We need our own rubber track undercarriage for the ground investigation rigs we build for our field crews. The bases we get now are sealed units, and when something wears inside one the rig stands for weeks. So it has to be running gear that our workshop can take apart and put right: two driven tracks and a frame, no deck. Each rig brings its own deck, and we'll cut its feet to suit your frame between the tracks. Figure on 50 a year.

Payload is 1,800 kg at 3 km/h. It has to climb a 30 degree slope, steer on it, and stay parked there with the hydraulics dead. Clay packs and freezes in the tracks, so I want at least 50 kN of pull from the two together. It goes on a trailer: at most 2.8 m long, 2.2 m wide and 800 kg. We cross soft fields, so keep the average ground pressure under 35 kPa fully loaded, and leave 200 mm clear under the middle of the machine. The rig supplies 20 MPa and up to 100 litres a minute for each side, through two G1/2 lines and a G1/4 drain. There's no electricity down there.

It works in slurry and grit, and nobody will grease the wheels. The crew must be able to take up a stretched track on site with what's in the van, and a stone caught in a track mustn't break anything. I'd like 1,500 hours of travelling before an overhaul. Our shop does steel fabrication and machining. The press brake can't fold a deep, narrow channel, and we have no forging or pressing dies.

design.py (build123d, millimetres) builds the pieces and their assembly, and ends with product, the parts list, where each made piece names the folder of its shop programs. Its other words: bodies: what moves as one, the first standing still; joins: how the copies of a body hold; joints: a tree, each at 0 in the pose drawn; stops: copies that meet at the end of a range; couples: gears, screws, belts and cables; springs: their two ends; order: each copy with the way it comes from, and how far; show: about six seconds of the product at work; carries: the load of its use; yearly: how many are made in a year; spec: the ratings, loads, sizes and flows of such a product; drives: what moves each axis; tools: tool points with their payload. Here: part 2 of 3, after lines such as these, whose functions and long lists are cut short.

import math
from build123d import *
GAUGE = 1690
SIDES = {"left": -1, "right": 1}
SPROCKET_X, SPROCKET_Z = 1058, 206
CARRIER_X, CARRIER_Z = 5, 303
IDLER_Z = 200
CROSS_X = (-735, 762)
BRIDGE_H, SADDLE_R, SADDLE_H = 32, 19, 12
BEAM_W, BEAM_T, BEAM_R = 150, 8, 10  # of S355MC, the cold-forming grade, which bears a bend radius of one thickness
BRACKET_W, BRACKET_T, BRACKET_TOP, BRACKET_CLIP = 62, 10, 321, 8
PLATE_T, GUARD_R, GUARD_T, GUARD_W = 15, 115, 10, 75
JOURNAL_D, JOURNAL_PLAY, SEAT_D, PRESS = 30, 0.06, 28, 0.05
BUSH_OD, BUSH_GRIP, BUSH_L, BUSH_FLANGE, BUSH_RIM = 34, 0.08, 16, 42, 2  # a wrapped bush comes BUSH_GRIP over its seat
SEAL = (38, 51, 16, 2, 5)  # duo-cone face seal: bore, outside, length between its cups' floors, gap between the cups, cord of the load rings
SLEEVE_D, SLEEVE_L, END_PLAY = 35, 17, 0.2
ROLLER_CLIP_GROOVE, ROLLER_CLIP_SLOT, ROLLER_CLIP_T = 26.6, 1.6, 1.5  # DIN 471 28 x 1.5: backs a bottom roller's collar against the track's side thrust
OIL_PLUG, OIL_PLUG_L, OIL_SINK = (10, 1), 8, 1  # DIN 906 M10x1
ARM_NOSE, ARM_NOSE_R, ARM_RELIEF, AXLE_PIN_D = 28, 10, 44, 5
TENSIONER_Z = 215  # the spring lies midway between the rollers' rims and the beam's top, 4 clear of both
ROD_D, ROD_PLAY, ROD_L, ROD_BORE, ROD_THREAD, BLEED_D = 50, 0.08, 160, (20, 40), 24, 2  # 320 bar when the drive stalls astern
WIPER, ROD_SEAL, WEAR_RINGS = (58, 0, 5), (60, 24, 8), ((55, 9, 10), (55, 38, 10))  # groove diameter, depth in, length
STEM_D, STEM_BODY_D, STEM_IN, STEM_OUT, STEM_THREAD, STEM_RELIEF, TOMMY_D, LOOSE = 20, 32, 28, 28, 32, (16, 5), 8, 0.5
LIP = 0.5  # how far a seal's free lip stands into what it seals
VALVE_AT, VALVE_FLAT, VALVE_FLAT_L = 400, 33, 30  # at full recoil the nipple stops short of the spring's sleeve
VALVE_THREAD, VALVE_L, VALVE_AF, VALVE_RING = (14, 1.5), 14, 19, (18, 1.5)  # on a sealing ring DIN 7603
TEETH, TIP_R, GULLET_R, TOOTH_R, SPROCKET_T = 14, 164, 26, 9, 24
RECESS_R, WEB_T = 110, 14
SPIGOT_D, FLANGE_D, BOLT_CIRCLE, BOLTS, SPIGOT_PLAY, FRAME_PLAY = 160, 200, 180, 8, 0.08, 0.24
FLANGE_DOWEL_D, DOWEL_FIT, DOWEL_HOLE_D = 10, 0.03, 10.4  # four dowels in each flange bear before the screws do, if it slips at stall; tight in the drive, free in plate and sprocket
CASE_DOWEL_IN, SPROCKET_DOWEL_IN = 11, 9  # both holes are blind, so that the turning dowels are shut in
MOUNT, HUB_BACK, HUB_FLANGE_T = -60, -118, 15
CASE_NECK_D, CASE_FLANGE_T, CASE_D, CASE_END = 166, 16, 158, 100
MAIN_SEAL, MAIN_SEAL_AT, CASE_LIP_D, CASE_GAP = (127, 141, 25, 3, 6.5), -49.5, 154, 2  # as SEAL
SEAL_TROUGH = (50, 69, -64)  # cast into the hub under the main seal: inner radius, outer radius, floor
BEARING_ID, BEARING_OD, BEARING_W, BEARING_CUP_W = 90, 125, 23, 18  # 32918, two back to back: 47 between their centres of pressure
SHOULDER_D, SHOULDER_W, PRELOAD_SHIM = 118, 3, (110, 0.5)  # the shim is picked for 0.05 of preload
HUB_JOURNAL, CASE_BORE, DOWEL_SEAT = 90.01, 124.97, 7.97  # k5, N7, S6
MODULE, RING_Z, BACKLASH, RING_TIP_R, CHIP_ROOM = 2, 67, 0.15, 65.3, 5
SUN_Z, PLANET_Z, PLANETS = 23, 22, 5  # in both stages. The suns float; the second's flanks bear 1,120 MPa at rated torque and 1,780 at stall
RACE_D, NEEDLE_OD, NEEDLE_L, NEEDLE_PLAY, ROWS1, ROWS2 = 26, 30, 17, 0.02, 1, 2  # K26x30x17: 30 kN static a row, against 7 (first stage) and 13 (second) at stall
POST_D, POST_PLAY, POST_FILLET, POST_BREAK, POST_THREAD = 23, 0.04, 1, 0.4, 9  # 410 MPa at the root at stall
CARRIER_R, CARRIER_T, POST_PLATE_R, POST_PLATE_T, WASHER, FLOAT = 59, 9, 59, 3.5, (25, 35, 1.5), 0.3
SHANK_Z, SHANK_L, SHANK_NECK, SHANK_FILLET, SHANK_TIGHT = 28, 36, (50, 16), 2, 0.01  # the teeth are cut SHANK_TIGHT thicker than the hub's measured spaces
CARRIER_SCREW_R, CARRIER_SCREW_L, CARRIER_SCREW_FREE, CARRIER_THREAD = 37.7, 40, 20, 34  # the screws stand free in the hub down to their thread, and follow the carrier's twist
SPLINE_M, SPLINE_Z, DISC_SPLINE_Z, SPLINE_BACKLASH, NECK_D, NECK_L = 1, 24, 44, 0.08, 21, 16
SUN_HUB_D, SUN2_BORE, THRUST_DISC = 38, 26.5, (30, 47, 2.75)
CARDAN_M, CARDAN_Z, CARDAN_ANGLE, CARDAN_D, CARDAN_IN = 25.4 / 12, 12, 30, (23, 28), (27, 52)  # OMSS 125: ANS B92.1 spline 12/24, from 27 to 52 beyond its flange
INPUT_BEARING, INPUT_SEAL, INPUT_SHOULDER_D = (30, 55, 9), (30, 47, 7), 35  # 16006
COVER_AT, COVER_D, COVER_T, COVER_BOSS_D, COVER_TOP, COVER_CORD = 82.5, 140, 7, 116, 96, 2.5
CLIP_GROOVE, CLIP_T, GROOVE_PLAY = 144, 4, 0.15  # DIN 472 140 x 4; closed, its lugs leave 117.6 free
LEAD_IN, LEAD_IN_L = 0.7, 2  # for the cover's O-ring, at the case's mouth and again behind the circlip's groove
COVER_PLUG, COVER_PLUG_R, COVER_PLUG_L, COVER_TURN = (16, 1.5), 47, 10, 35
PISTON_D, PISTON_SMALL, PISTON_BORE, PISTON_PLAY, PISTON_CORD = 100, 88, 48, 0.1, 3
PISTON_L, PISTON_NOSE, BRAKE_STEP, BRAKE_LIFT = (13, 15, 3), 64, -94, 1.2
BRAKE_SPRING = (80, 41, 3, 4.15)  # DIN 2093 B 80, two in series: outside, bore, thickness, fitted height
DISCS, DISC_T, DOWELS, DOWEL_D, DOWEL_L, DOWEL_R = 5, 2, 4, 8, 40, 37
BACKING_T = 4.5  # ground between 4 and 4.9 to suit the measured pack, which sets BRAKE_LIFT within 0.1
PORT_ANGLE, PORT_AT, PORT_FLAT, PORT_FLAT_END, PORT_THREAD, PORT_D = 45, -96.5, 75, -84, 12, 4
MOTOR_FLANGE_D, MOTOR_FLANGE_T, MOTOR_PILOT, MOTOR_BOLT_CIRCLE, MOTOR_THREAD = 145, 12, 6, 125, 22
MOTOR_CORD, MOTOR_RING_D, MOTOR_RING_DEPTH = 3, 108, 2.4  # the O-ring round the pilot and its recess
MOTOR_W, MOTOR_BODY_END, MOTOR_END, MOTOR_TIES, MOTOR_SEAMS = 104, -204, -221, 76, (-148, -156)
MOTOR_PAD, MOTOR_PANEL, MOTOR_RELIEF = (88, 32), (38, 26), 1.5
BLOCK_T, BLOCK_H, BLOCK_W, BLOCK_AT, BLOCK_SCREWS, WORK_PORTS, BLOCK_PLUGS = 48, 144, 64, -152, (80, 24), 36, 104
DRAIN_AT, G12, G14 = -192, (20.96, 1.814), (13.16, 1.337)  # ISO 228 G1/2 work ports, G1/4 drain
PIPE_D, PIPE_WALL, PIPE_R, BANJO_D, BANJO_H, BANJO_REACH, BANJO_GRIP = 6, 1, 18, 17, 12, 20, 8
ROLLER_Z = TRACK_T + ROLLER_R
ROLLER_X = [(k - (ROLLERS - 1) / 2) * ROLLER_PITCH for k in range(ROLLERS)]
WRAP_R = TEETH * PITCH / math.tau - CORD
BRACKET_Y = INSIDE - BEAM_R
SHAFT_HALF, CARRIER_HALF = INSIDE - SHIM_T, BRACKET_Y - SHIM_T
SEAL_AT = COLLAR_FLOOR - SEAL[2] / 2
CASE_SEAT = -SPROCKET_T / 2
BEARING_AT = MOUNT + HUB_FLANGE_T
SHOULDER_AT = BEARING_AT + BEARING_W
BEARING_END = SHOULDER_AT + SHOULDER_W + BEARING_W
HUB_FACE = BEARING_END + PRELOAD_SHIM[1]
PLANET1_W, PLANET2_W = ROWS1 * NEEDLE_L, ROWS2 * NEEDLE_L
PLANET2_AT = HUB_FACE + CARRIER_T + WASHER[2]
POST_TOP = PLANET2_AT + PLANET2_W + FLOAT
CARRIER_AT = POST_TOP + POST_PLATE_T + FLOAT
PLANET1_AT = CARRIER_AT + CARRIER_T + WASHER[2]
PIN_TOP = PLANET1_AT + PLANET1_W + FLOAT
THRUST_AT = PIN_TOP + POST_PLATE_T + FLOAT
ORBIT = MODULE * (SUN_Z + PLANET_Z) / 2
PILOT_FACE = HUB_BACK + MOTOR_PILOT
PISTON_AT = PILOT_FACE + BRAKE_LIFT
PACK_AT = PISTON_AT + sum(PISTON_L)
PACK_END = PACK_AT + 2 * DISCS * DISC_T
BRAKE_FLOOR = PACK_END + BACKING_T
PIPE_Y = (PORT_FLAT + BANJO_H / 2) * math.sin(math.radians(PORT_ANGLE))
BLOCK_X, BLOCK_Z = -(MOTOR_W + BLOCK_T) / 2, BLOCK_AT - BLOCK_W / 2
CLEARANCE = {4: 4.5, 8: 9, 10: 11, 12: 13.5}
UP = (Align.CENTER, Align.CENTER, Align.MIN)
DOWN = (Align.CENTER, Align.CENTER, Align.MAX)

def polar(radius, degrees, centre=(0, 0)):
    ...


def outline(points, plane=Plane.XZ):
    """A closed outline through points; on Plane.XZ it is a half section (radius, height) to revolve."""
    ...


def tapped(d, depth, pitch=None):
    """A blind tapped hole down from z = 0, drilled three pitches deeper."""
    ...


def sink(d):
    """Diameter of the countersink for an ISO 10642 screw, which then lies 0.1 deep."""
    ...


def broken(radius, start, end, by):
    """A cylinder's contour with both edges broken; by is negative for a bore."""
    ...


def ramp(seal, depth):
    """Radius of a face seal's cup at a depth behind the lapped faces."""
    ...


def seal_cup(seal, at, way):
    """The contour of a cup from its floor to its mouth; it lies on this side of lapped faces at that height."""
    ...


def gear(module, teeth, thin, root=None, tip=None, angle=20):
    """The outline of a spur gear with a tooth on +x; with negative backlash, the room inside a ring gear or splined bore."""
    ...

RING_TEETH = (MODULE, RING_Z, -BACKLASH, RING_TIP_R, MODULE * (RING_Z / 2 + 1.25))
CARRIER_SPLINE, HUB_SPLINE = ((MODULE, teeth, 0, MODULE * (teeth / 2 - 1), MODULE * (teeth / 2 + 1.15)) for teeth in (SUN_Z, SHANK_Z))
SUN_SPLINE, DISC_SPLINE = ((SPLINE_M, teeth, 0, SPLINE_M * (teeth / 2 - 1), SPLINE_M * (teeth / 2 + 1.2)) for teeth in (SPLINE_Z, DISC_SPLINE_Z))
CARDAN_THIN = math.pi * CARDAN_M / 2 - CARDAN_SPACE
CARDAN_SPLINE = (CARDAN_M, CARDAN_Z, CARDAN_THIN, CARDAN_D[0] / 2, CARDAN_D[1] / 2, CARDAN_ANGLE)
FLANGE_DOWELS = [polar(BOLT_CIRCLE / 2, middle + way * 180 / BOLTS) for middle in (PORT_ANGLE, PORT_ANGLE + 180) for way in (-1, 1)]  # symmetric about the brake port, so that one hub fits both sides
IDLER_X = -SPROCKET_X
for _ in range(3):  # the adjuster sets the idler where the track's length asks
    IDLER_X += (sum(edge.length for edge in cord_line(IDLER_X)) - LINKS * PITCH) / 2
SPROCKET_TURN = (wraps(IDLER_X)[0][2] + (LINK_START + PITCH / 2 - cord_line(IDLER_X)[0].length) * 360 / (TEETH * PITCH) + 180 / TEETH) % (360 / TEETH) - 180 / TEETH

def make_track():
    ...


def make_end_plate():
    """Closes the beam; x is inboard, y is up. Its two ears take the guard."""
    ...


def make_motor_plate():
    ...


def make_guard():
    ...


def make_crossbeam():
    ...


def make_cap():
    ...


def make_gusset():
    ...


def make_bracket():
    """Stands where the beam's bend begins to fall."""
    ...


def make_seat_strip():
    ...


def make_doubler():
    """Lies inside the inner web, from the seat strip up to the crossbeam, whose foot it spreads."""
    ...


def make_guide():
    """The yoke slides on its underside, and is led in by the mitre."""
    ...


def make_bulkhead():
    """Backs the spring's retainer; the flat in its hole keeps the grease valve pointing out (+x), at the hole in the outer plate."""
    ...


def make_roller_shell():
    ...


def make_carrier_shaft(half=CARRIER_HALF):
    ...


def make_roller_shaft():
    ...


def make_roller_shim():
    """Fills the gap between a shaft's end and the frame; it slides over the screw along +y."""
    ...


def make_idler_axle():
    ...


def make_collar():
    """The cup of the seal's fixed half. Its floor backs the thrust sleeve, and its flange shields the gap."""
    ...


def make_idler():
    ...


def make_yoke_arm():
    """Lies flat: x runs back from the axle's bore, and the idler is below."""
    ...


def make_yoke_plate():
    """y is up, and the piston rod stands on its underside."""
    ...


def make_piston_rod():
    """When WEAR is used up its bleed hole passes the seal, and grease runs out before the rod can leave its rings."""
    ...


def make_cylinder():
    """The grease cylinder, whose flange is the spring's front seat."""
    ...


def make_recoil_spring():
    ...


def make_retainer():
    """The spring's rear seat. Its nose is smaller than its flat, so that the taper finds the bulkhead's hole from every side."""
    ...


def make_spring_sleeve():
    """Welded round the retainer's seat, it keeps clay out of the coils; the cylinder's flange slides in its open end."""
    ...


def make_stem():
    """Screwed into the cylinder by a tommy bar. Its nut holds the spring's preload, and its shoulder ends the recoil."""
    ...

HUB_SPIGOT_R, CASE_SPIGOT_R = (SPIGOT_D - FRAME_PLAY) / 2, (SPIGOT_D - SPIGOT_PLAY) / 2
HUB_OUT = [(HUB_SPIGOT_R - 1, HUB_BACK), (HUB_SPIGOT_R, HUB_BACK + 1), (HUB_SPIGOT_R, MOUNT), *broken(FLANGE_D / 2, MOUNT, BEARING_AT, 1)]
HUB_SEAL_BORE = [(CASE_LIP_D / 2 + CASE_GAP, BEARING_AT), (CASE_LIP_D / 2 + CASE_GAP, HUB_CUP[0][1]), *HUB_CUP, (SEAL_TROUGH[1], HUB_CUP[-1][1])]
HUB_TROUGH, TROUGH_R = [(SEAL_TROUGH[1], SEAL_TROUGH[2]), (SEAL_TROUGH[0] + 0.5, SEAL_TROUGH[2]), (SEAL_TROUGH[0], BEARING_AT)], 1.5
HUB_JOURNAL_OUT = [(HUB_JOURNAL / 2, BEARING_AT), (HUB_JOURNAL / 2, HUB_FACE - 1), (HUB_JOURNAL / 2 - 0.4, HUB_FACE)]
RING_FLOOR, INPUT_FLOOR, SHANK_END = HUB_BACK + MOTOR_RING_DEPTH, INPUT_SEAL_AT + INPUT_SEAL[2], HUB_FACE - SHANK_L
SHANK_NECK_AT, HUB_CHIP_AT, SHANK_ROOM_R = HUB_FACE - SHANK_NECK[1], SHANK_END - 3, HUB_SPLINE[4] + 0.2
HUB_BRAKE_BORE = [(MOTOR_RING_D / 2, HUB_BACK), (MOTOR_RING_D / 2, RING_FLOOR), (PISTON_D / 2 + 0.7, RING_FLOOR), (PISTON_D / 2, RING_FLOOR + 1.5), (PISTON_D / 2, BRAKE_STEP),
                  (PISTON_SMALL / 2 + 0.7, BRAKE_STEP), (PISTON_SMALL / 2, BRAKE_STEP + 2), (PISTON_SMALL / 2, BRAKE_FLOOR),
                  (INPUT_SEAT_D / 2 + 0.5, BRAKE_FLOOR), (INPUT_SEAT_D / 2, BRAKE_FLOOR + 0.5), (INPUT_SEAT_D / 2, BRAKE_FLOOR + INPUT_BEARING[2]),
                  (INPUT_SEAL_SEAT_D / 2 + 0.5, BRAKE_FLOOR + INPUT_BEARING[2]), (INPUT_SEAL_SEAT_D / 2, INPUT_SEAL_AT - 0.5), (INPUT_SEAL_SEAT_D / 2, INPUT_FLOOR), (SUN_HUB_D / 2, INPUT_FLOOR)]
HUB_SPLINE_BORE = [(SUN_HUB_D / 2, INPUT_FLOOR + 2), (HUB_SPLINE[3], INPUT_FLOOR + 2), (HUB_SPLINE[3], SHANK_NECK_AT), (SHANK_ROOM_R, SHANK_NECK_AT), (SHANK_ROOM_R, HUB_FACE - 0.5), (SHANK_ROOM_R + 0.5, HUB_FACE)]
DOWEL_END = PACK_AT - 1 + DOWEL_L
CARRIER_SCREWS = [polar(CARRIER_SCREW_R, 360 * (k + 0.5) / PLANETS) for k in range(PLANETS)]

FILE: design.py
def make_hub():
    """The fixed half of the drive: brake cylinder, frame flange, seal cup, bearing journal and the spline that holds the second stage."""
    with BuildPart() as hub:
        revolve(outline(HUB_OUT + HUB_SEAL_BORE + HUB_TROUGH + HUB_JOURNAL_OUT + (HUB_BRAKE_BORE + HUB_SPLINE_BORE)[::-1]), Axis.Z)
        fillet(hub.edges().filter_by(GeomType.CIRCLE).filter_by(lambda e: abs(e.arc_center.Z - SEAL_TROUGH[2]) < 0.01), TROUGH_R)
        with Locations((0, 0, HUB_CHIP_AT)):
            Cylinder(SHANK_ROOM_R, SHANK_END - HUB_CHIP_AT, align=UP, mode=Mode.SUBTRACT)
        extrude(Pos(0, 0, SHANK_END) * gear(*HUB_SPLINE), amount=SHANK_L, dir=(0, 0, 1), mode=Mode.SUBTRACT)
        with Locations(*[(x, y, HUB_FACE) for x, y in CARRIER_SCREWS]):
            add(tapped(8, CARRIER_THREAD), mode=Mode.SUBTRACT)
            Cylinder(CLEARANCE[8] / 2, CARRIER_SCREW_FREE, align=DOWN, mode=Mode.SUBTRACT)
        with PolarLocations(BOLT_CIRCLE / 2, BOLTS):
            Hole(10 / 2)
        with Locations(*FLANGE_DOWELS):
            Hole((FLANGE_DOWEL_D - DOWEL_FIT) / 2)
        with Locations(Pos(0, 0, HUB_BACK) * Rot(180, 0, 0)):
            with PolarLocations(MOTOR_BOLT_CIRCLE / 2, 4):
                add(tapped(10, MOTOR_THREAD), mode=Mode.SUBTRACT)
        with Locations((0, 0, BRAKE_FLOOR)):
            with PolarLocations(DOWEL_R, DOWELS):
                Cylinder(DOWEL_SEAT / 2, DOWEL_END - BRAKE_FLOOR + 1, align=UP, mode=Mode.SUBTRACT)
        with Locations(Rot(0, 0, PORT_ANGLE) * Pos(PORT_FLAT, 0, PORT_FLAT_END)):  # the brake's release port on its flat
            Box(SPIGOT_D, SPIGOT_D, SPIGOT_D, align=(Align.MIN, Align.CENTER, Align.MAX), mode=Mode.SUBTRACT)
        with Locations(Rot(0, 0, PORT_ANGLE) * Pos(PORT_FLAT, 0, PORT_AT) * Rot(0, 90, 0)):
            add(tapped(OIL_PLUG[0], PORT_THREAD, OIL_PLUG[1]), mode=Mode.SUBTRACT)
            Cylinder(PORT_D / 2, PORT_FLAT - PISTON_SMALL / 2, align=DOWN, mode=Mode.SUBTRACT)
    return hub.part


CASE_CUP = seal_cup(MAIN_SEAL, MAIN_SEAL_AT, 1)[::-1]
CASE_MOUTH, CASE_CUP_FLOOR, CASE_NECK_AT = CASE_CUP[0][1], CASE_CUP[-1][1], BEARING_AT + CASE_GAP
CASE_BACK, CASE_SPIGOT_END = CASE_SEAT - CASE_FLANGE_T, CASE_SEAT + SPROCKET_T
CASE_SEAT_END, RING_AT = SHOULDER_AT + SHOULDER_W + BEARING_CUP_W + 2, PLANET2_AT - 1
CASE_OUT = [(CASE_LIP_D / 2 - 1, CASE_MOUTH), (CASE_LIP_D / 2, CASE_MOUTH + 1), (CASE_LIP_D / 2, CASE_NECK_AT), (CASE_NECK_D / 2 - 1, CASE_NECK_AT), (CASE_NECK_D / 2, CASE_NECK_AT + 1), (CASE_NECK_D / 2, CASE_BACK),
            *broken(FLANGE_D / 2, CASE_BACK, CASE_SEAT, 1), (CASE_SPIGOT_R, CASE_SEAT), (CASE_SPIGOT_R, CASE_SPIGOT_END - 2), (CASE_D / 2, CASE_SPIGOT_END), (CASE_D / 2, CASE_END - 2), (CASE_D / 2 - 2, CASE_END)]
CASE_BEARING_BORE = [*CASE_CUP, (CASE_BORE / 2 + 0.5, CASE_CUP_FLOOR), (CASE_BORE / 2, CASE_CUP_FLOOR + 1), (CASE_BORE / 2, SHOULDER_AT), (SHOULDER_D / 2, SHOULDER_AT), (SHOULDER_D / 2, SHOULDER_AT + SHOULDER_W),
                     (CASE_BORE / 2, SHOULDER_AT + SHOULDER_W), (CASE_BORE / 2, CASE_SEAT_END - 1), (CASE_BORE / 2 + 0.5, CASE_SEAT_END), (RING_TIP_R, CASE_SEAT_END)]
CASE_COVER_BORE = [(RING_TIP_R, COVER_AT), (COVER_D / 2, COVER_AT), (COVER_D / 2, CASE_END - LEAD_IN_L), (COVER_D / 2 + LEAD_IN, CASE_END)]
CLIP_AT = COVER_AT + COVER_T
CASE_LEAD_IN = [(COVER_D / 2 + LEAD_IN, CLIP_AT), (COVER_D / 2, CLIP_AT - LEAD_IN_L)]
CASE_GROOVES = ((RING_TEETH[4] + 0.5, RING_AT - CHIP_ROOM, CHIP_ROOM), (CLIP_GROOVE / 2, CLIP_AT, CLIP_T + GROOVE_PLAY))  # where the ring's teeth run out, and the circlip's: radius, height, width


def make_gear_case():
    """The turning half of the drive: ring gear, bearing housing, seal cup and sprocket flange."""
    with BuildPart() as case:
        revolve(outline(CASE_OUT + (CASE_BEARING_BORE + CASE_COVER_BORE)[::-1]), Axis.Z)
        for radius, at, width in CASE_GROOVES:
            with Locations((0, 0, at)):
                Cylinder(radius, width, align=UP, mode=Mode.SUBTRACT)
        revolve(outline([*CASE_LEAD_IN, (COVER_D / 2, CLIP_AT)]), Axis.Z, mode=Mode.SUBTRACT)
        extrude(Pos(0, 0, RING_AT) * gear(*RING_TEETH), amount=CASE_END, dir=(0, 0, 1), mode=Mode.SUBTRACT)
        with PolarLocations(BOLT_CIRCLE / 2, BOLTS):
            Hole(10 / 2)
        with Locations(*[(x, y, CASE_SEAT) for x, y in FLANGE_DOWELS]):
            Cylinder((FLANGE_DOWEL_D - DOWEL_FIT) / 2, CASE_DOWEL_IN + 0.5, align=DOWN, mode=Mode.SUBTRACT)
    return case.part


def sprocket_outline():
    with BuildSketch() as sketch:
        Circle(TIP_R)
        with PolarLocations(WRAP_R - SADDLE_H + GULLET_R, TEETH, start_angle=180 / TEETH):
            Circle(GULLET_R, mode=Mode.SUBTRACT)
        fillet(sketch.vertices().filter_by(lambda v: abs(v.Y) > 0.01), TOOTH_R)
    return sketch.sketch


SPROCKET_DRAFT = 2
SPROCKET_BORE = [(SPIGOT_D / 2 + 1, CASE_SEAT), (SPIGOT_D / 2, CASE_SEAT + 1), (SPIGOT_D / 2, CASE_SEAT + WEB_T), (RECESS_R - 3, CASE_SEAT + WEB_T), (RECESS_R, SPROCKET_T / 2)]


def make_sprocket():
    with BuildPart() as sprocket:
        extrude(sprocket_outline(), amount=SPROCKET_T / 2, taper=SPROCKET_DRAFT)
        mirror(about=Plane.XY)
        revolve(outline([(0, CASE_SEAT), *SPROCKET_BORE, (0, SPROCKET_T / 2)]), Axis.Z, mode=Mode.SUBTRACT)
        with PolarLocations(BOLT_CIRCLE / 2, BOLTS):
            Hole(CLEARANCE[10] / 2)
        with Locations(*[(x, y, CASE_SEAT) for x, y in FLANGE_DOWELS]):
            Cylinder(DOWEL_HOLE_D / 2, SPROCKET_DOWEL_IN + 0.5, align=UP, mode=Mode.SUBTRACT)
    return sprocket.part


def o_ring_groove(bore, cord):
    """Floor radius and width of the groove for an O-ring that seals in a bore, squeezed a fifth."""
    return bore / 2 - 0.8 * cord, round(1.33 * cord, 1)


COVER_R, DISH_FLOOR, THRUST_FLOOR = (COVER_D - PISTON_PLAY) / 2, THRUST_AT + 0.8, THRUST_AT + THRUST_DISC[2]
COVER_OUT = [(COVER_R - 0.5, COVER_AT), (COVER_R, COVER_AT + 0.5), (COVER_R, COVER_AT + COVER_T), (COVER_BOSS_D / 2, COVER_AT + COVER_T), (COVER_BOSS_D / 2, COVER_TOP - 1), (COVER_BOSS_D / 2 - 1, COVER_TOP)]
COVER_IN = [(POST_PLATE_R + 1, COVER_AT), (POST_PLATE_R + 1, DISH_FLOOR), ((THRUST_DISC[1] - PRESS) / 2 + 0.3, DISH_FLOOR), ((THRUST_DISC[1] - PRESS) / 2, DISH_FLOOR + 0.3),
            ((THRUST_DISC[1] - PRESS) / 2, THRUST_FLOOR), (0, THRUST_FLOOR)]
COVER_PLUGS = [polar(COVER_PLUG_R, 90 * k) for k in range(3)]  # fill, level and drain


def grooved(bore, cord, at):
    floor, width = o_ring_groove(bore, cord)
    return outline([(floor, at - width / 2), (bore / 2, at - width / 2), (bore / 2, at + width / 2), (floor, at + width / 2)])


def make_cover():
    """Dished inside; the first sun and the first stage's plate run on the hardened disc in its middle."""
    with BuildPart() as cover:
        revolve(outline([*COVER_IN[::-1], *COVER_OUT, (0, COVER_TOP)]), Axis.Z)
        revolve(grooved(COVER_D, COVER_CORD, COVER_AT + COVER_T / 2), Axis.Z, mode=Mode.SUBTRACT)
        with Locations(*COVER_PLUGS):
            Cylinder(COVER_PLUG[0] / 2, COVER_TOP, align=UP, mode=Mode.SUBTRACT)
    return cover.part


def tip_radius(teeth, module=MODULE):
    return module * (teeth / 2 + 1)


def tooth_gaps(module, teeth, thin, start, end):
    """What the hob takes out of a blank."""
    with BuildPart() as gaps:
        with BuildSketch(Plane.XY.offset(start)):
            Circle(tip_radius(teeth, module) + 2 * module)
            add(gear(module, teeth, thin, tip=tip_radius(teeth, module) + 0.1 * module), mode=Mode.SUBTRACT)
        extrude(amount=end - start)
    return gaps.part


HEAD_AT, CARDAN_END = (HUB_BACK + depth for depth in CARDAN_IN)
HEAD_END, HEAD_R, SPLINE_R, INPUT_R = PACK_END + 2, tip_radius(DISC_SPLINE_Z, SPLINE_M), tip_radius(SPLINE_Z, SPLINE_M), (INPUT_BEARING[0] + 0.01) / 2  # k5
SUN1_AT, SUN1_END, INPUT_END = PLANET1_AT - FLOAT, THRUST_AT - FLOAT, INPUT_FLOOR + 2
SUN_SHAFT_END = SUN1_END - 1
SUN_SHAFT_OUT = [(HEAD_R - 1, HEAD_AT), (HEAD_R, HEAD_AT + 1), (HEAD_R, HEAD_END), (INPUT_SHOULDER_D / 2, HEAD_END), (INPUT_SHOULDER_D / 2, BRAKE_FLOOR), (INPUT_R, BRAKE_FLOOR), (INPUT_R, INPUT_END), (SPLINE_R, INPUT_END + 4),
                 (SPLINE_R, SUN1_AT - NECK_L - 5), (NECK_D / 2, SUN1_AT - NECK_L), (NECK_D / 2, SUN1_AT), (SPLINE_R, SUN1_AT), (SPLINE_R, SUN_SHAFT_END - 1), (SPLINE_R - 1, SUN_SHAFT_END)]
HEAD_IN = [(CARDAN_D[0] / 2 + 1, HEAD_AT), (CARDAN_D[0] / 2, HEAD_AT + 1), (CARDAN_D[0] / 2, CARDAN_END), (0, CARDAN_END)]
HEAD_CHIP_ROOM = (CARDAN_D[1] / 2 + 0.5, 3)


def make_sun_shaft():
    """Runs in a ball bearing and a lip seal. Its head takes the motor's cardan shaft inside, on a hardened floor, and the brake discs outside; its far end is splined into the first sun."""
    with BuildPart() as shaft:
        revolve(outline([*HEAD_IN[::-1], *SUN_SHAFT_OUT, (0, SUN_SHAFT_END)]), Axis.Z)
        with Locations((0, 0, CARDAN_END)):
            Cylinder(*HEAD_CHIP_ROOM, align=DOWN, mode=Mode.SUBTRACT)
        extrude(Pos(0, 0, HEAD_AT) * gear(*CARDAN_SPLINE), amount=CARDAN_END - HEAD_AT, dir=(0, 0, 1), mode=Mode.SUBTRACT)
        add(tooth_gaps(SPLINE_M, DISC_SPLINE_Z, SPLINE_BACKLASH, HEAD_AT, HEAD_END), mode=Mode.SUBTRACT)
        add(tooth_gaps(SPLINE_M, SPLINE_Z, SPLINE_BACKLASH, SUN1_AT, SUN_SHAFT_END), mode=Mode.SUBTRACT)
    return shaft.part


SUN1_TEETH, SUN2_TEETH = (SUN1_AT, PLANET1_AT + PLANET1_W), (PLANET2_AT, CARRIER_AT + CARRIER_T - FLOAT)
SUN2_AT, SUN2_END = HUB_FACE + CARRIER_T + FLOAT, SUN1_AT - FLOAT
SUN1_OUT = [*broken(tip_radius(SUN_Z), *SUN1_TEETH, 0.5), (SUN_HUB_D / 2, SUN1_TEETH[1]), (SUN_HUB_D / 2, SUN1_END)]
SUN1_IN = broken(SUN_SPLINE[3], SUN1_AT, SUN1_END, -0.5)
SUN2_OUT = [(SUN_HUB_D / 2, SUN2_AT), (SUN_HUB_D / 2, SUN2_TEETH[0]), *broken(tip_radius(SUN_Z), *SUN2_TEETH, 0.5), (SUN_HUB_D / 2, SUN2_TEETH[1]), (SUN_HUB_D / 2, SUN2_END)]
SUN2_IN = broken(SUN2_BORE / 2, SUN2_AT, SUN2_END, -0.5)


def make_first_sun():
    with BuildPart() as sun:
        revolve(outline(SUN1_OUT + SUN1_IN[::-1]), Axis.Z)
        add(tooth_gaps(MODULE, SUN_Z, BACKLASH, *SUN1_TEETH), mode=Mode.SUBTRACT)
        extrude(gear(*SUN_SPLINE), amount=SUN1_END, dir=(0, 0, 1), mode=Mode.SUBTRACT)
    return sun.part


def make_sun_gear():
    """The second sun, which finds its own centre between the planets; the first carrier is splined on the end of its teeth."""
    with BuildPart() as sun:
        revolve(outline(SUN2_OUT + SUN2_IN[::-1]), Axis.Z)
        add(tooth_gaps(MODULE, SUN_Z, BACKLASH, *SUN2_TEETH), mode=Mode.SUBTRACT)
    return sun.part


PLANET_BORE, POST_R = NEEDLE_OD + NEEDLE_PLAY, (POST_D - POST_PLAY) / 2


def planet(width):
    with BuildPart() as wheel:
        revolve(outline(broken(tip_radius(PLANET_Z), 0, width, 0.5) + broken(PLANET_BORE / 2, 0, width, -0.5)[::-1]), Axis.Z)
        add(tooth_gaps(MODULE, PLANET_Z, BACKLASH, 0, width), mode=Mode.SUBTRACT)
    return wheel.part


def make_first_planet():
    return planet(PLANET1_W)


def make_second_planet():
    return planet(PLANET2_W)


RACE_OUT, RACE_IN = broken((RACE_D - NEEDLE_PLAY) / 2, 0, NEEDLE_L, 0.3), [(POST_D / 2, 0), (POST_D / 2, NEEDLE_L)]


def make_race_sleeve():
    """The hardened inner race of a row of needles; it is a push fit on its post."""
    with BuildPart() as sleeve:
        revolve(outline(RACE_OUT + RACE_IN[::-1]), Axis.Z)
    return sleeve.part


def carrier_disc(at, top):
    """A disc and its five posts in one piece."""
    with BuildPart() as disc:
        revolve(outline([(0, at), (CARRIER_R - 0.5, at), (CARRIER_R, at + 0.5), (CARRIER_R, at + CARRIER_T), (0, at + CARRIER_T)]), Axis.Z)
        with BuildSketch(Plane.XY.offset(at + CARRIER_T)):
            with PolarLocations(ORBIT, PLANETS):
                Circle(POST_R)
        extrude(amount=top - at - CARRIER_T)
        fillet(disc.edges().filter_by(GeomType.CIRCLE).filter_by(lambda e: abs(e.radius - POST_R) < 0.01).group_by(Axis.Z)[0], POST_FILLET)
        chamfer(disc.edges().group_by(Axis.Z)[-1], POST_BREAK)
        with Locations((0, 0, top)):
            with PolarLocations(ORBIT, PLANETS):
                add(tapped(4, POST_THREAD), mode=Mode.SUBTRACT)
    return disc.part


def make_planet_carrier():
    """The first stage's carrier."""
    with BuildPart() as carrier:
        add(carrier_disc(CARRIER_AT, PIN_TOP))
        extrude(gear(*CARRIER_SPLINE), amount=PIN_TOP, dir=(0, 0, 1), mode=Mode.SUBTRACT)
    return carrier.part


POST_FOOT = HUB_FACE + CARRIER_T
SHANK_OUT = [(tip_radius(SHANK_Z) - 1, SHANK_END), (tip_radius(SHANK_Z), SHANK_END + 1), (tip_radius(SHANK_Z), SHANK_NECK_AT), (SHANK_NECK[0] / 2, SHANK_NECK_AT), (SHANK_NECK[0] / 2, HUB_FACE)]


def make_post_carrier():
    """The second stage's carrier. Its spline, pressed into the hub, takes the torque; its screws preload the main bearings. The second sun runs on a hardened disc in its middle."""
    with BuildPart() as carrier:
        revolve(outline([(0, SHANK_END), *SHANK_OUT, (0, HUB_FACE)]), Axis.Z)
        add(tooth_gaps(MODULE, SHANK_Z, -SHANK_TIGHT, SHANK_END, SHANK_NECK_AT), mode=Mode.SUBTRACT)
        add(carrier_disc(HUB_FACE, POST_TOP))
        fillet(carrier.edges().filter_by(GeomType.CIRCLE).filter_by(lambda e: abs(e.radius - SHANK_NECK[0] / 2) < 0.01).sort_by(Axis.Z)[-1], SHANK_FILLET)
        with Locations((0, 0, POST_FOOT)):
            CounterBoreHole(THRUST_DISC[0] / 2, (THRUST_DISC[1] - PRESS) / 2, THRUST_DISC[2])
        with Locations(*[(x, y, POST_FOOT) for x, y in CARRIER_SCREWS]):
            CounterSinkHole(CLEARANCE[8] / 2, sink(8) / 2, CARRIER_T, counter_sink_angle=90)
    return carrier.part


def thrust_plate(bore):
    """Keeps the planets on their posts, and is the hardened face on which the next piece runs."""
    with BuildPart() as plate:
        Cylinder(POST_PLATE_R, POST_PLATE_T, align=DOWN)
        Hole(bore / 2)
        with PolarLocations(ORBIT, PLANETS):
            CounterSinkHole(CLEARANCE[4] / 2, sink(4) / 2, counter_sink_angle=90)
    return plate.part


def make_post_plate():
    return thrust_plate(2 * tip_radius(SUN_Z) + 2)


def make_pin_plate():
    return thrust_plate(SUN_HUB_D + 2)


PISTON_STEP, PISTON_END = PISTON_AT + PISTON_L[0], PISTON_AT + PISTON_L[0] + PISTON_L[1]
PISTON_RINGS = ((PISTON_D, PISTON_AT + PISTON_L[0] / 2), (PISTON_SMALL, PISTON_END - 5))
SPRING_SEAT = PILOT_FACE + 2 * BRAKE_SPRING[3]
PISTON_OUT = [*broken((PISTON_D - PISTON_PLAY) / 2, PISTON_AT, PISTON_STEP, 0.5), *broken((PISTON_SMALL - PISTON_PLAY) / 2, PISTON_STEP - 0.5, PISTON_END, 0.5)[1:], (PISTON_NOSE / 2, PISTON_END), (PISTON_NOSE / 2, PACK_AT)]
PISTON_IN = [(BRAKE_SPRING[0] / 2 + 0.5, PISTON_AT), (BRAKE_SPRING[0] / 2 + 0.5, SPRING_SEAT), (PISTON_BORE / 2, SPRING_SEAT), (PISTON_BORE / 2, PACK_AT)]


def make_brake_piston():
    """The disc springs press it on ten friction faces, which hold 3,600 N m at the sprocket; 6 MPa on its step lift it against the motor's pilot.
    The motor's leak oil fills the brake's room and leaves by the motor's drain."""
    with BuildPart() as piston:
        revolve(outline(PISTON_OUT + PISTON_IN[::-1]), Axis.Z)
        for bore, at in PISTON_RINGS:
            revolve(grooved(bore, PISTON_CORD, at), Axis.Z, mode=Mode.SUBTRACT)
    return piston.part


def make_brake_plate(thickness=DISC_T):
    with BuildPart() as plate:
        with BuildSketch():
            Circle(PISTON_SMALL / 2 - 0.5)
            Circle(PISTON_BORE / 2, mode=Mode.SUBTRACT)
            with PolarLocations(DOWEL_R + DOWEL_D, DOWELS):  # notches for the dowels
                SlotCenterToCenter(2 * DOWEL_D, DOWEL_D + 0.4, mode=Mode.SUBTRACT)
        extrude(amount=thickness)
    return plate.part


def make_backing_plate():
    """The brake's first plate; it also holds the input bearing in."""
    return make_brake_plate(BACKING_T)


PIPE_Z = BLOCK_AT + BANJO_H / 2
PIPE_LEGS = (PIPE_Y - BLOCK_X - BANJO_REACH + BANJO_GRIP, PORT_AT - PIPE_Z - BANJO_REACH + BANJO_GRIP)


def make_brake_pipe():
    """Its origin is the corner of the bend."""
    with BuildPart() as pipe:
        with BuildLine():
            FilletPolyline((-PIPE_LEGS[0], 0, 0), (0, 0, 0), (0, 0, PIPE_LEGS[1]), radius=PIPE_R)
        with BuildSketch(Plane.YZ.offset(-PIPE_LEGS[0])):
            Circle(PIPE_D / 2)
            Circle(PIPE_D / 2 - PIPE_WALL, mode=Mode.SUBTRACT)
        sweep()
    return pipe.part


# ---- Bought units and standard parts
def hexagon(across_flats, height=0):
    with BuildSketch(Plane.XY.offset(height)) as sketch:
        RegularPolygon(across_flats / 2, 6, major_radius=False)
    return sketch.sketch


def make_ring(bore, outside, length):
    with BuildPart() as ring:
        Cylinder(outside / 2, length, align=UP)
        Hole(bore / 2)
    return ring.part


def make_cap_screw(d, length):
    """ISO 4762."""
    head, key = {8: (13, 6), 10: (16, 8), 12: (18, 10)}[d]
    with BuildPart() as screw:
        revolve(outline([(0, -length), (d / 2 - 0.6, -length), (d / 2, 0.6 - length), (d / 2, 0), (head / 2, 0), (head / 2, 0.9 * d), (head / 2 - 0.09 * d, d), (0, d)]), Axis.Z)
        extrude(hexagon(key, d), amount=-0.55 * d, mode=Mode.SUBTRACT)
    return screw.part


def make_countersunk_screw(d, length):
    """ISO 10642."""
    with BuildPart() as screw:
        revolve(outline([(0, -length), (0.4 * d, -length), (d / 2, 0.1 * d - length), (d / 2, -0.62 * d), (1.12 * d, 0), (0, 0)]), Axis.Z)
        extrude(hexagon({4: 2.5, 8: 5, 12: 8}[d]), amount=-0.44 * d, mode=Mode.SUBTRACT)
    return screw.part


LOCK_WASHER_T = 2.5


def make_lock_washer():
    """DIN 127 B M12, pressed flat."""
    with BuildPart() as washer:
        Cylinder(21.1 / 2, LOCK_WASHER_T, align=UP)
        Hole(13.1 / 2)
        with Locations(Location((21.1 / 2, 0, LOCK_WASHER_T / 2), (30, 0, 0))):
            Box(21.1 / 2, 0.6, 4 * LOCK_WASHER_T, mode=Mode.SUBTRACT)
    return washer.part


def make_stem_nut():
    """ISO 7040 M20."""
    with BuildPart() as nut:
        extrude(hexagon(30), amount=18)
        revolve(outline([(0, 0), (15, 0), (17.4, 1.9), (17.4, 16.1), (15, 18), (0, 18)]), Axis.Z, mode=Mode.INTERSECT)
        revolve(outline([(0, 18), (14.1, 18), (14.1, 22), (12, 24), (0, 24)]), Axis.Z)
        Hole(STEM_D / 2)
    return nut.part


def make_taper_plug(d, length, key):
    """DIN 906."""
    with BuildPart() as plug:
        Cylinder(d / 2, length, align=DOWN)
        chamfer(plug.edges().filter_by(GeomType.CIRCLE), 0.6)
        extrude(hexagon(key), amount=-length / 2, mode=Mode.SUBTRACT)
    return plug.part


def make_port_plug(d, length, collar, height, key):
    """DIN 908, with its seal."""
    with BuildPart() as plug:
        Cylinder(d / 2, length, align=DOWN)
        Cylinder(collar / 2, height, align=UP)
        chamfer(plug.edges().group_by(Axis.Z)[-1], 0.6)
        extrude(hexagon(key, height), amount=-height - 3, mode=Mode.SUBTRACT)
    return plug.part


def make_bush():
    """Flanged, steel-backed bronze; the flange's face is at z = 0."""
    with BuildPart() as bush:
        Cylinder((BUSH_OD + BUSH_GRIP) / 2, BUSH_L, align=DOWN)
        Cylinder(BUSH_FLANGE / 2, BUSH_RIM, align=DOWN)
        Hole(JOURNAL_D / 2)
    return bush.part


def make_seal_ring(seal):
    """Either iron ring of a duo-cone seal, with its lapped face at z = 0 and the cone for its load ring below."""
    bore, outside, length, _, cord = seal
    cone = [(ramp(seal, depth) - 0.8 * cord, -depth) for depth in (1.6, length / 2 - 1)]
    with BuildPart() as ring:
        revolve(outline([(bore / 2, 1 - length / 2), (bore / 2, -0.5), (outside / 2 - 2.5, 0), (outside / 2, 0), (outside / 2, -1.2), *cone]), Axis.Z)
    return ring.part


def make_load_ring(seal):
    """Squeezed a fifth between the iron ring's cone and the cup's ramp, it presses the lapped faces together."""
    depth, cord = 0.3 * seal[2], seal[4]
    with BuildPart() as ring:
        with Locations((0, 0, -depth)):
            Torus(ramp(seal, depth) - 0.4 * cord, cord / 2)
    return ring.part


def make_taper_ring(outer):
    """32918, with the cone's back at z = 0; the rollers and their cage are one with the cone."""
    a, b, front = BEARING_ID / 2, BEARING_OD / 2, BEARING_W - BEARING_CUP_W
    race = [(b - 1.5, front), (b - 5.5, BEARING_W)]
    with BuildPart() as ring:
        if outer:
            revolve(outline([*race, (b - 1, BEARING_W), (b, BEARING_W - 1), (b, front)]), Axis.Z)
        else:
            rollers = [(b - 1.7 - 4 * k / BEARING_CUP_W + 0.17, front + k) for k in (1, BEARING_CUP_W - 2)]
            revolve(outline([(a, BEARING_W), (a, 1), (a + 1, 0), (a + 9, 0), (a + 9, front - 1), *rollers, (a + 5, BEARING_W - 2), (a + 5, BEARING_W)]), Axis.Z)
    return ring.part


BALL_D, BALLS = 6.35, 12


def make_ball_ring(outer):
    """16006; the inner ring is drawn with its balls."""
    bore, outside, width = INPUT_BEARING
    pitch = (bore + outside) / 4
    a, b = (pitch + 2.4, outside / 2) if outer else (bore / 2, pitch - 2.4)
    with BuildPart() as ring:
        Cylinder(b, width, align=UP)
        Hole(a)
        chamfer(ring.edges().filter_by(GeomType.CIRCLE).filter_by(lambda e: abs(e.radius - pitch) > 5), 0.3)
        with Locations((0, 0, width / 2)):
            if outer:
                Torus(pitch, BALL_D / 2 + 0.05, mode=Mode.SUBTRACT)
            else:
                with PolarLocations(pitch, BALLS, start_angle=180 / BALLS):
                    Sphere(BALL_D / 2, rotation=(0, 0, 180))
    return ring.part

def make_input_seal():
    """DIN 3760; it opens toward -z, to the motor's leak oil."""
    a, b, width = INPUT_SEAL[0] / 2, (INPUT_SEAL[1] + LIP / 2) / 2, INPUT_SEAL[2]
    with BuildPart() as seal:
        revolve(outline([(b, 0), (b, width), (a + 1.5, width), (a - LIP, 2), (a + 1, 1), (a + 2.5, 1), (a + 3, width - 2), (b - 2, width - 2), (b - 2, 0)]), Axis.Z)
    return seal.part


def make_circlip():
    """DIN 472 140 x 4, in its groove; the gap is on +x."""
    outer, width, lug, gap = CLIP_GROOVE / 2, 9, 11.2, 18
    with BuildPart() as clip:
        with BuildSketch():
            Circle(outer)
            with Locations((0.2 * width, 0)):
                Circle(outer - 0.8 * width, mode=Mode.SUBTRACT)
            with Locations((outer - lug, 0)):
                Rectangle(lug, gap + 2 * lug, align=(Align.MIN, Align.CENTER))
            Circle(outer, mode=Mode.INTERSECT)
            Rectangle(2 * outer, gap, align=(Align.MIN, Align.CENTER), mode=Mode.SUBTRACT)
            with Locations(*[(outer - lug + 4, way * (gap + lug) / 2) for way in (-1, 1)]):
                Circle(2, mode=Mode.SUBTRACT)
        extrude(amount=CLIP_T)
    return clip.part


def make_roller_circlip():
    """DIN 471 28 x 1.5, in its groove; the gap is on +y, over the shaft's flat."""
    inner, width, lug, lug_width, gap, hole = ROLLER_CLIP_GROOVE / 2, 3.2, 4.7, 4, 4.2, 2
    with BuildPart() as clip:
        with BuildSketch():
            with Locations((0, -0.2 * width)):
                Circle(inner + 0.8 * width)
            Rectangle(gap + 2 * lug_width, 2 * inner, align=(Align.CENTER, Align.MIN))
            Circle(inner + lug, mode=Mode.INTERSECT)
            Circle(inner, mode=Mode.SUBTRACT)
            Rectangle(gap, 2 * inner, align=(Align.CENTER, Align.MIN), mode=Mode.SUBTRACT)
            with Locations(*[(way * (gap + lug_width) / 2, inner + hole) for way in (-1, 1)]):
                Circle(hole / 2, mode=Mode.SUBTRACT)
        extrude(amount=ROLLER_CLIP_T)
    return clip.part


def make_o_ring(mean_d, cord):
    with BuildPart() as ring:
        Torus(mean_d / 2, cord / 2)
    return ring.part


def make_rod_seal():
    """A U-cup; its lips open toward -z, to the grease."""
    a, b, high = ROD_D / 2, ROD_SEAL[0] / 2, ROD_SEAL[2] - 1
    with BuildPart() as seal:
        revolve(outline([(a + 0.2, 0), (b - 0.2, 0), (b + LIP, 1 - high), (b - LIP, -high), (b - 1.5, -high), ((a + b) / 2, -high / 2), (a + 1.5, -high), (a + LIP, -high), (a - LIP, 1 - high)]), Axis.Z)
    return seal.part


SPRING_PIN_D, SPRING_PIN_L, SPRING_PIN_WALL, SPRING_PIN_CHAMFER, SPRING_PIN_SLOT = AXLE_PIN_D, 40, 1, 1, 0.6  # ISO 8752


def make_axle_pin():
    with BuildPart() as pin:
        with Locations((0, 0, -SPRING_PIN_L / 2)):
            Cylinder(SPRING_PIN_D / 2, SPRING_PIN_L)
            chamfer(pin.edges().filter_by(GeomType.CIRCLE), SPRING_PIN_CHAMFER, 0.5 * SPRING_PIN_WALL)
            Cylinder(SPRING_PIN_D / 2 - SPRING_PIN_WALL, SPRING_PIN_L, mode=Mode.SUBTRACT)
        with Locations((0, -SPRING_PIN_D / 2, -SPRING_PIN_L / 2)):
            Box(SPRING_PIN_SLOT, SPRING_PIN_D, SPRING_PIN_L, mode=Mode.SUBTRACT)
    return pin.part


def make_dowel(d, length):
    with BuildPart() as dowel:
        Cylinder(d / 2, length, align=UP)
        chamfer(dowel.edges().filter_by(GeomType.CIRCLE), 0.6)
    return dowel.part


def make_grease_valve():
    """A check valve with a DIN 71412 nipple; three turns out let the grease go."""
    with BuildPart() as valve:
        extrude(hexagon(VALVE_AF), amount=12)
        Cylinder(VALVE_THREAD[0] / 2, VALVE_L, align=DOWN)
        revolve(outline([(0, 12), (5, 12), (5, 16), (2.4, 18), (2.4, 20), (3.25, 21.5), (3.25, 22.5), (2.2, 25), (0, 25)]), Axis.Z)
        Hole(1)
    return valve.part


def make_brake_spring():
    outside, bore, thick, high = BRAKE_SPRING
    with BuildPart() as spring:
        revolve(outline([(bore / 2, 0), (outside / 2, high - thick), (outside / 2, high), (bore / 2, thick)]), Axis.Z)
    return spring.part


def make_brake_disc():
    with BuildPart() as disc:
        Cylinder(PISTON_NOSE / 2, DISC_T, align=UP)
        extrude(gear(*DISC_SPLINE), amount=DISC_T, dir=(0, 0, 1), mode=Mode.SUBTRACT)
    return disc.part


BLOCK_SCREW_AT = [(a * BLOCK_SCREWS[0] / 2, BLOCK_Z + b * BLOCK_SCREWS[1] / 2) for a in (-1, 1) for b in (-1, 1)]
BLOCK_SCREW_L, BLOCK_THREAD, PORT_DEPTH, OILWAY_D = 60, 16, 15, 10


def make_motor():
    """Short disc-valve orbital motor OMSS 125, without a bearing or shaft seal of its own: pilot 100, four M10 on 125; its port face is at -x."""
    face = HUB_BACK - MOTOR_FLANGE_T
    with BuildPart() as motor:
        with Locations((0, 0, HUB_BACK)):
            Cylinder((PISTON_D - SPIGOT_PLAY) / 2, MOTOR_PILOT, align=UP)
            Cylinder(MOTOR_FLANGE_D / 2, MOTOR_FLANGE_T, align=DOWN)
            with PolarLocations(MOTOR_BOLT_CIRCLE / 2, 4):
                Hole(CLEARANCE[10] / 2)
        with BuildSketch(Plane.XY.offset(face)):
            RectangleRounded(MOTOR_W, MOTOR_W, 8)
        extrude(amount=MOTOR_BODY_END - face)
        with BuildSketch(*[Plane.XY.offset(at) for at in MOTOR_SEAMS]):  # between gear set, channel plate and valve housing
            Rectangle(2 * MOTOR_W, 2 * MOTOR_W)
            RectangleRounded(MOTOR_W - 2, MOTOR_W - 2, 7, mode=Mode.SUBTRACT)
        extrude(amount=-1, mode=Mode.SUBTRACT)
        slope = [(-MOTOR_W / 2, MOTOR_BODY_END), (MOTOR_W / 2, MOTOR_BODY_END), (MOTOR_W / 5, MOTOR_END), (-MOTOR_W / 5, MOTOR_END)]
        with BuildPart():  # the end cover slopes above and below, and is scalloped round its four bolts
            extrude(outline(slope, Plane.YZ), amount=MOTOR_W / 2, both=True)
            with Locations((0, 0, MOTOR_BODY_END - 4)):
                with GridLocations(MOTOR_TIES + 12, MOTOR_TIES + 4, 2, 2):
                    Cylinder(19, MOTOR_W, align=DOWN, mode=Mode.SUBTRACT)
            with BuildSketch(Plane.XY.offset(MOTOR_BODY_END)):
                RectangleRounded(MOTOR_W, MOTOR_W, 8)
            extrude(amount=MOTOR_END - MOTOR_BODY_END, mode=Mode.INTERSECT)
            (y0, z0), (y1, z1) = slope[1:3]
            with BuildSketch(*[Plane((0, way * (y0 + y1) / 2, (z0 + z1) / 2), x_dir=(1, 0, 0), z_dir=(0, way * (z0 - z1), y1 - y0)) for way in (-1, 1)]):  # a sunk panel in each slope
                RectangleRounded(*MOTOR_PANEL, 3)
            extrude(amount=-MOTOR_RELIEF, mode=Mode.SUBTRACT)
            with BuildSketch(Plane.XY.offset(MOTOR_END)):  # the pad for the type plate
                RectangleRounded(*MOTOR_PAD, 3)
            extrude(amount=-MOTOR_RELIEF)
        with BuildSketch(Plane.XY.offset(MOTOR_BODY_END)):
            with GridLocations(MOTOR_TIES, MOTOR_TIES, 2, 2):
                Circle(8)
        extrude(amount=-14)
        with BuildSketch(Plane.XY.offset(MOTOR_BODY_END - 14)):
            with GridLocations(MOTOR_TIES, MOTOR_TIES, 2, 2):
                RegularPolygon(4, 6, major_radius=False)
        extrude(amount=5, mode=Mode.SUBTRACT)
        with Locations((0, 0, PILOT_FACE)):
            Hole(CARDAN_D[1] / 2 + 0.05, PILOT_FACE - MOTOR_SEAMS[0])
        with Locations(Plane.YZ.offset(-MOTOR_W / 2)):
            with Locations(*BLOCK_SCREW_AT):
                Cylinder(8 / 2, BLOCK_THREAD, align=UP, mode=Mode.SUBTRACT)
            with Locations(*[(way * WORK_PORTS / 2, BLOCK_Z) for way in (-1, 1)]):
                Cylinder(OILWAY_D / 2, MOTOR_W / 4, align=UP, mode=Mode.SUBTRACT)
        with Locations(Pos(MOTOR_W / 2, 0, DRAIN_AT) * Rot(0, 90, 0)):
            Cylinder(G14[0] / 2, PORT_DEPTH, align=DOWN, mode=Mode.SUBTRACT)
    return motor.part


def make_motor_shaft():
    """The motor's cardan shaft."""
    with BuildPart() as cardan:
        with Locations((0, 0, MOTOR_SEAMS[0] + 0.1)):
            Cylinder(CARDAN_D[1] / 2, HUB_BACK - MOTOR_FLANGE_T - MOTOR_SEAMS[0], align=UP)
            Cylinder(CARDAN_D[0] / 2 - 1.5, CARDAN_END - MOTOR_SEAMS[0] - 0.2, align=UP)
        extrude(Pos(0, 0, HEAD_AT + 2) * gear(CARDAN_M, CARDAN_Z, CARDAN_THIN + SPLINE_BACKLASH, CARDAN_D[0] / 2 - 0.5, CARDAN_D[1] / 2 - 0.3, CARDAN_ANGLE), amount=CARDAN_END - HEAD_AT - 5, dir=(0, 0, 1))
    return cardan.part


def make_valve_block():
    """Dual counterbalance valve with a shuttle for the brake; the work ports face forward."""
    with BuildPart() as block:
        with Locations((BLOCK_X, 0, BLOCK_Z)):
            Box(BLOCK_T, BLOCK_H, BLOCK_W)
        chamfer(block.edges(), 1.5)
        for way in (-1, 1):
            ends = [Pos(BLOCK_X, way * BLOCK_H / 2, BLOCK_Z + k * 14) * Rot(-90 * way, 0, 0) for k in (-1, 1)]
            with Locations(*ends, Pos(BLOCK_X, way * BLOCK_PLUGS / 2, BLOCK_AT - BLOCK_W) * Rot(180, 0, 0)):  # the plugs of the spools and of the pilot drillings
                Cylinder(9, 2, align=UP)
                add(make_hex_key(6, 6), mode=Mode.SUBTRACT)
            with Locations(Pos(BLOCK_X - BLOCK_T / 2, way * WORK_PORTS / 2, BLOCK_Z) * Rot(0, 90, 0)):
                Cylinder(G12[0] / 2, PORT_DEPTH, align=UP, mode=Mode.SUBTRACT)
                Cylinder(OILWAY_D / 2, BLOCK_T, align=UP, mode=Mode.SUBTRACT)
            with Locations((BLOCK_X, way * PIPE_Y, BLOCK_AT)):
                Cylinder(OIL_PLUG[0] / 2, PORT_THREAD, align=DOWN, mode=Mode.SUBTRACT)
        with Locations(Plane.YZ.offset(BLOCK_X)):
            with Locations(*BLOCK_SCREW_AT):
                Cylinder(CLEARANCE[8] / 2, BLOCK_T, mode=Mode.SUBTRACT)
    return block.part


def make_hex_key(across_flats, length):
    with BuildPart() as key:
        extrude(hexagon(across_flats), amount=length / 2, both=True)
    return key.part


def make_banjo():
    """DIN 7642 eye with its two sealing rings; the pipe is brazed into the socket on +x."""
    with BuildPart() as eye:
        Cylinder(BANJO_D / 2, BANJO_H, align=UP)
        with Locations(Pos(0, 0, BANJO_H / 2) * Rot(0, 90, 0)):
            Cylinder(PIPE_D / 2 + 1.5, BANJO_REACH, align=UP)
            Cylinder(PIPE_D / 2 - PIPE_WALL, BANJO_REACH, align=UP, mode=Mode.SUBTRACT)
        with Locations(Pos(BANJO_REACH, 0, BANJO_H / 2) * Rot(0, 90, 0)):
            Cylinder(PIPE_D / 2 + 0.05, BANJO_GRIP, align=DOWN, mode=Mode.SUBTRACT)
        Hole(OIL_PLUG[0] / 2 + 0.1)
        with Locations((0, 0, BANJO_H / 2)):
            Cylinder(BANJO_D / 2 - 2, BANJO_H / 3, mode=Mode.SUBTRACT)
    return eye.part


BANJO_BOLT_L = BANJO_H + 8


def make_banjo_bolt():
    """DIN 7643 M10x1."""
    with BuildPart() as bolt:
        extrude(hexagon(14), amount=5)
        Cylinder(OIL_PLUG[0] / 2, BANJO_BOLT_L, align=DOWN)
        with Locations((0, 0, -3)):
            Cylinder(PORT_D / 2, BANJO_BOLT_L, align=DOWN, mode=Mode.SUBTRACT)
        with Locations(Pos(0, 0, -BANJO_H / 2) * Rot(0, 90, 0)):
            Cylinder(1.5, BANJO_D, mode=Mode.SUBTRACT)
    return bolt.part


# ---- Places. Lists run left side first
def side(s, x=0, z=0):
    return Pos(x, s * GAUGE / 2, z)


def axle(s, x, z):
    """z points outboard, x back; y is up on the left side and down on the right."""
    return side(s, x, z) * Rot(-90 * s, 0, 0)


def level(s, x, z):
    """z points to the left and y up, on either side."""
    return side(s, x, z) * Rot(90, 0, 0)


def drive(s, height=0, turn=0):
    return axle(s, SPROCKET_X, SPROCKET_Z) * Pos(0, 0, height) * Rot(0, 0, turn)


def tensioner(s, back=0):
    return Location(Plane((IDLER_X + back, s * GAUGE / 2, TENSIONER_Z), x_dir=(0, s, 0), z_dir=(1, 0, 0)))


def yoke(s, back):
    """On the level of the idler's axle; z points forward and y up, on either side."""
    return Location(Plane((IDLER_X + back, s * GAUGE / 2, IDLER_Z), x_dir=(0, -1, 0), z_dir=(-1, 0, 0)))


def planet_turn(s, at):
    """How far a planet that stands at this angle is turned, to mesh with the ring."""
    return at - (at + s * SPROCKET_TURN) * RING_Z / PLANET_Z


def sun_turn(s, at):
    return at - (planet_turn(s, at) - at - 180 + 180 / PLANET_Z) * PLANET_Z / SUN_Z


S = tuple(SIDES.values())
FLIP = Rot(180, 0, 0)
ENDS = (Location(), FLIP)
CASE = {s: drive(s, 0, -s * SPROCKET_TURN) for s in S}
HUB_TURN = {s: -PORT_ANGLE - s * PORT_ANGLE for s in S}
HUB = {s: drive(s, 0, HUB_TURN[s]) for s in S}
CARRIER_TURN = {s: sun_turn(s, HUB_TURN[s]) for s in S}
SHAFT_TURN = {s: sun_turn(s, CARRIER_TURN[s]) for s in S}
PIN_AT, POST_AT = ([drive(s) * Pos(*polar(ORBIT, a)) * Rot(0, 0, planet_turn(s, a)) for s in S for a in [turn[s] + 360 * k / PLANETS for k in range(PLANETS)]] for turn in (CARRIER_TURN, HUB_TURN))
ROWS = [at * Pos(0, 0, PLANET1_AT) for at in PIN_AT] + [at * Pos(0, 0, PLANET2_AT + row * NEEDLE_L) for at in POST_AT for row in range(ROWS2)]
BOTTOM = [level(s, x, ROLLER_Z) for s in S for x in ROLLER_X]
TOP = [level(s, CARRIER_X, CARRIER_Z) for s in S]
IDLERS = [level(s, IDLER_X, IDLER_Z) for s in S]
WHEEL_ENDS = [at * end for at in BOTTOM + TOP + IDLERS for end in ENDS]
SEALS = [at * Pos(0, 0, SEAL_AT) for at in WHEEL_ENDS]
SHIMS = [at * Rot(0, turn, 0) * Pos(0, 0, SHAFT_HALF) for at in BOTTOM for turn in (0, 180)] + [at * Rot(0, turn, 180) * Pos(0, 0, CARRIER_HALF) for at in TOP for turn in (0, 180)]
SCREW_SEATS = [at * end * Pos(0, 0, BEAM_W / 2) for at in BOTTOM for end in ENDS] + [at * end * Pos(0, 0, BRACKET_Y + BRACKET_T) for at in TOP for end in ENDS]
GUSSETS = [(s, x, way) for s in S for x, way in ((CROSS_X[0], -1), (CROSS_X[0], 1), (CROSS_X[1], -1))]
VALVE_SEAT = {s: tensioner(s, VALVE_AT) * Pos(VALVE_FLAT, 0) * Rot(0, 90, 0) for s in S}
MAIN_BEARINGS = [at for s in S for at in (drive(s, BEARING_END) * FLIP, drive(s, BEARING_AT))]
BOLT_AT = [Pos(*polar(BOLT_CIRCLE / 2, 360 * k / BOLTS)) for k in range(BOLTS)]
BANJOS = [at for s in S for at in (drive(s, BLOCK_AT) * Pos(BLOCK_X, -s * PIPE_Y), HUB[s] * Rot(0, 0, PORT_ANGLE) * Pos(PORT_FLAT, 0, PORT_AT) * Rot(0, 90, 0))]

if __name__ == "__main__":
    track, end_plate, motor_plate, guard, crossbeam, cap, gusset = make_track(), make_end_plate(), make_motor_plate(), make_guard(), make_crossbeam(), make_cap(), make_gusset()
    bracket, strip, doubler, guide, bulkhead = make_bracket(), make_seat_strip(), make_doubler(), make_guide(), make_bulkhead()
    shell, shaft, carrier_shaft, shim, collar, idler, idler_axle = make_roller_shell(), make_roller_shaft(), make_carrier_shaft(), make_roller_shim(), make_collar(), make_idler(), make_idler_axle()
    arm, yoke_plate, rod, cylinder, spring, retainer, stem = make_yoke_arm(), make_yoke_plate(), make_piston_rod(), make_cylinder(), make_recoil_spring(), make_retainer(), make_stem()
    spring_sleeve = make_spring_sleeve()
    hub, case, sprocket, cover, sun_shaft, first_sun, sun = make_hub(), make_gear_case(), make_sprocket(), make_cover(), make_sun_shaft(), make_first_sun(), make_sun_gear()
    planet1, planet2, carrier, post_carrier, pin_plate, post_plate = make_first_planet(), make_second_planet(), make_planet_carrier(), make_post_carrier(), make_pin_plate(), make_post_plate()
    race, piston, brake_plate, backing_plate, pipe = make_race_sleeve(), make_brake_piston(), make_brake_plate(), make_backing_plate(), make_brake_pipe()
    m12, m10, m10_long, m8, lock_washer, nut = make_cap_screw(12, 30), make_cap_screw(10, 30), make_cap_screw(10, 45), make_cap_screw(8, BLOCK_SCREW_L), make_lock_washer(), make_stem_nut()
    post_screw, carrier_screw, rod_screw = make_countersunk_screw(4, 10), make_countersunk_screw(8, CARRIER_SCREW_L), make_countersunk_screw(12, 45)
    oil_plug, cover_plug = make_taper_plug(OIL_PLUG[0], OIL_PLUG_L, 5), make_taper_plug(COVER_PLUG[0], COVER_PLUG_L, 8)
    port_plug, drain_plug = make_port_plug(G12[0], 14, 26, 4, 10), make_port_plug(G14[0], 12, 18, 3, 6)
    bush, sleeve, needles, roller_clip = make_bush(), make_ring(JOURNAL_D, SLEEVE_D, SLEEVE_L), make_ring(RACE_D, NEEDLE_OD, NEEDLE_L - FLOAT), make_roller_circlip()
    washer, thrust_disc, preload_shim = make_ring(WASHER[0] + 0.1, *WASHER[1:]), make_ring(*THRUST_DISC), make_ring(BEARING_ID + 0.1, *PRELOAD_SHIM)
    seal_ring, load_ring, main_seal_ring, main_load_ring = make_seal_ring(SEAL), make_load_ring(SEAL), make_seal_ring(MAIN_SEAL), make_load_ring(MAIN_SEAL)
    outer_ring, inner_ring, input_outer, input_inner, input_seal, circlip = make_taper_ring(True), make_taper_ring(False), make_ball_ring(True), make_ball_ring(False), make_input_seal(), make_circlip()
    cover_ring, large_ring, small_ring = (make_o_ring(bore - 0.8 * cord, cord) for bore, cord in ((COVER_D, COVER_CORD), (PISTON_D, PISTON_CORD), (PISTON_SMALL, PISTON_CORD)))
    motor_ring, valve_ring = make_o_ring(PISTON_D + MOTOR_CORD, MOTOR_CORD), make_ring(VALVE_THREAD[0] + 0.2, *VALVE_RING)
    rod_seal, wiper, wear_ring = make_rod_seal(), make_ring(ROD_D - LIP, WIPER[0] + LIP, WIPER[2]), make_ring(ROD_D, WEAR_RINGS[0][0], WEAR_RINGS[0][2] - 0.3)
    dowel, hub_dowel, sprocket_dowel = make_dowel(DOWEL_D, DOWEL_L), make_dowel(FLANGE_DOWEL_D, PLATE_T + HUB_FLANGE_T), make_dowel(FLANGE_DOWEL_D, CASE_DOWEL_IN + SPROCKET_DOWEL_IN)
    spring_pin, valve, brake_spring, brake_disc = make_axle_pin(), make_grease_valve(), make_brake_spring(), make_brake_disc()
    motor, motor_shaft, block, banjo, banjo_bolt = make_motor(), make_motor_shaft(), make_valve_block(), make_banjo(), make_banjo_bolt()
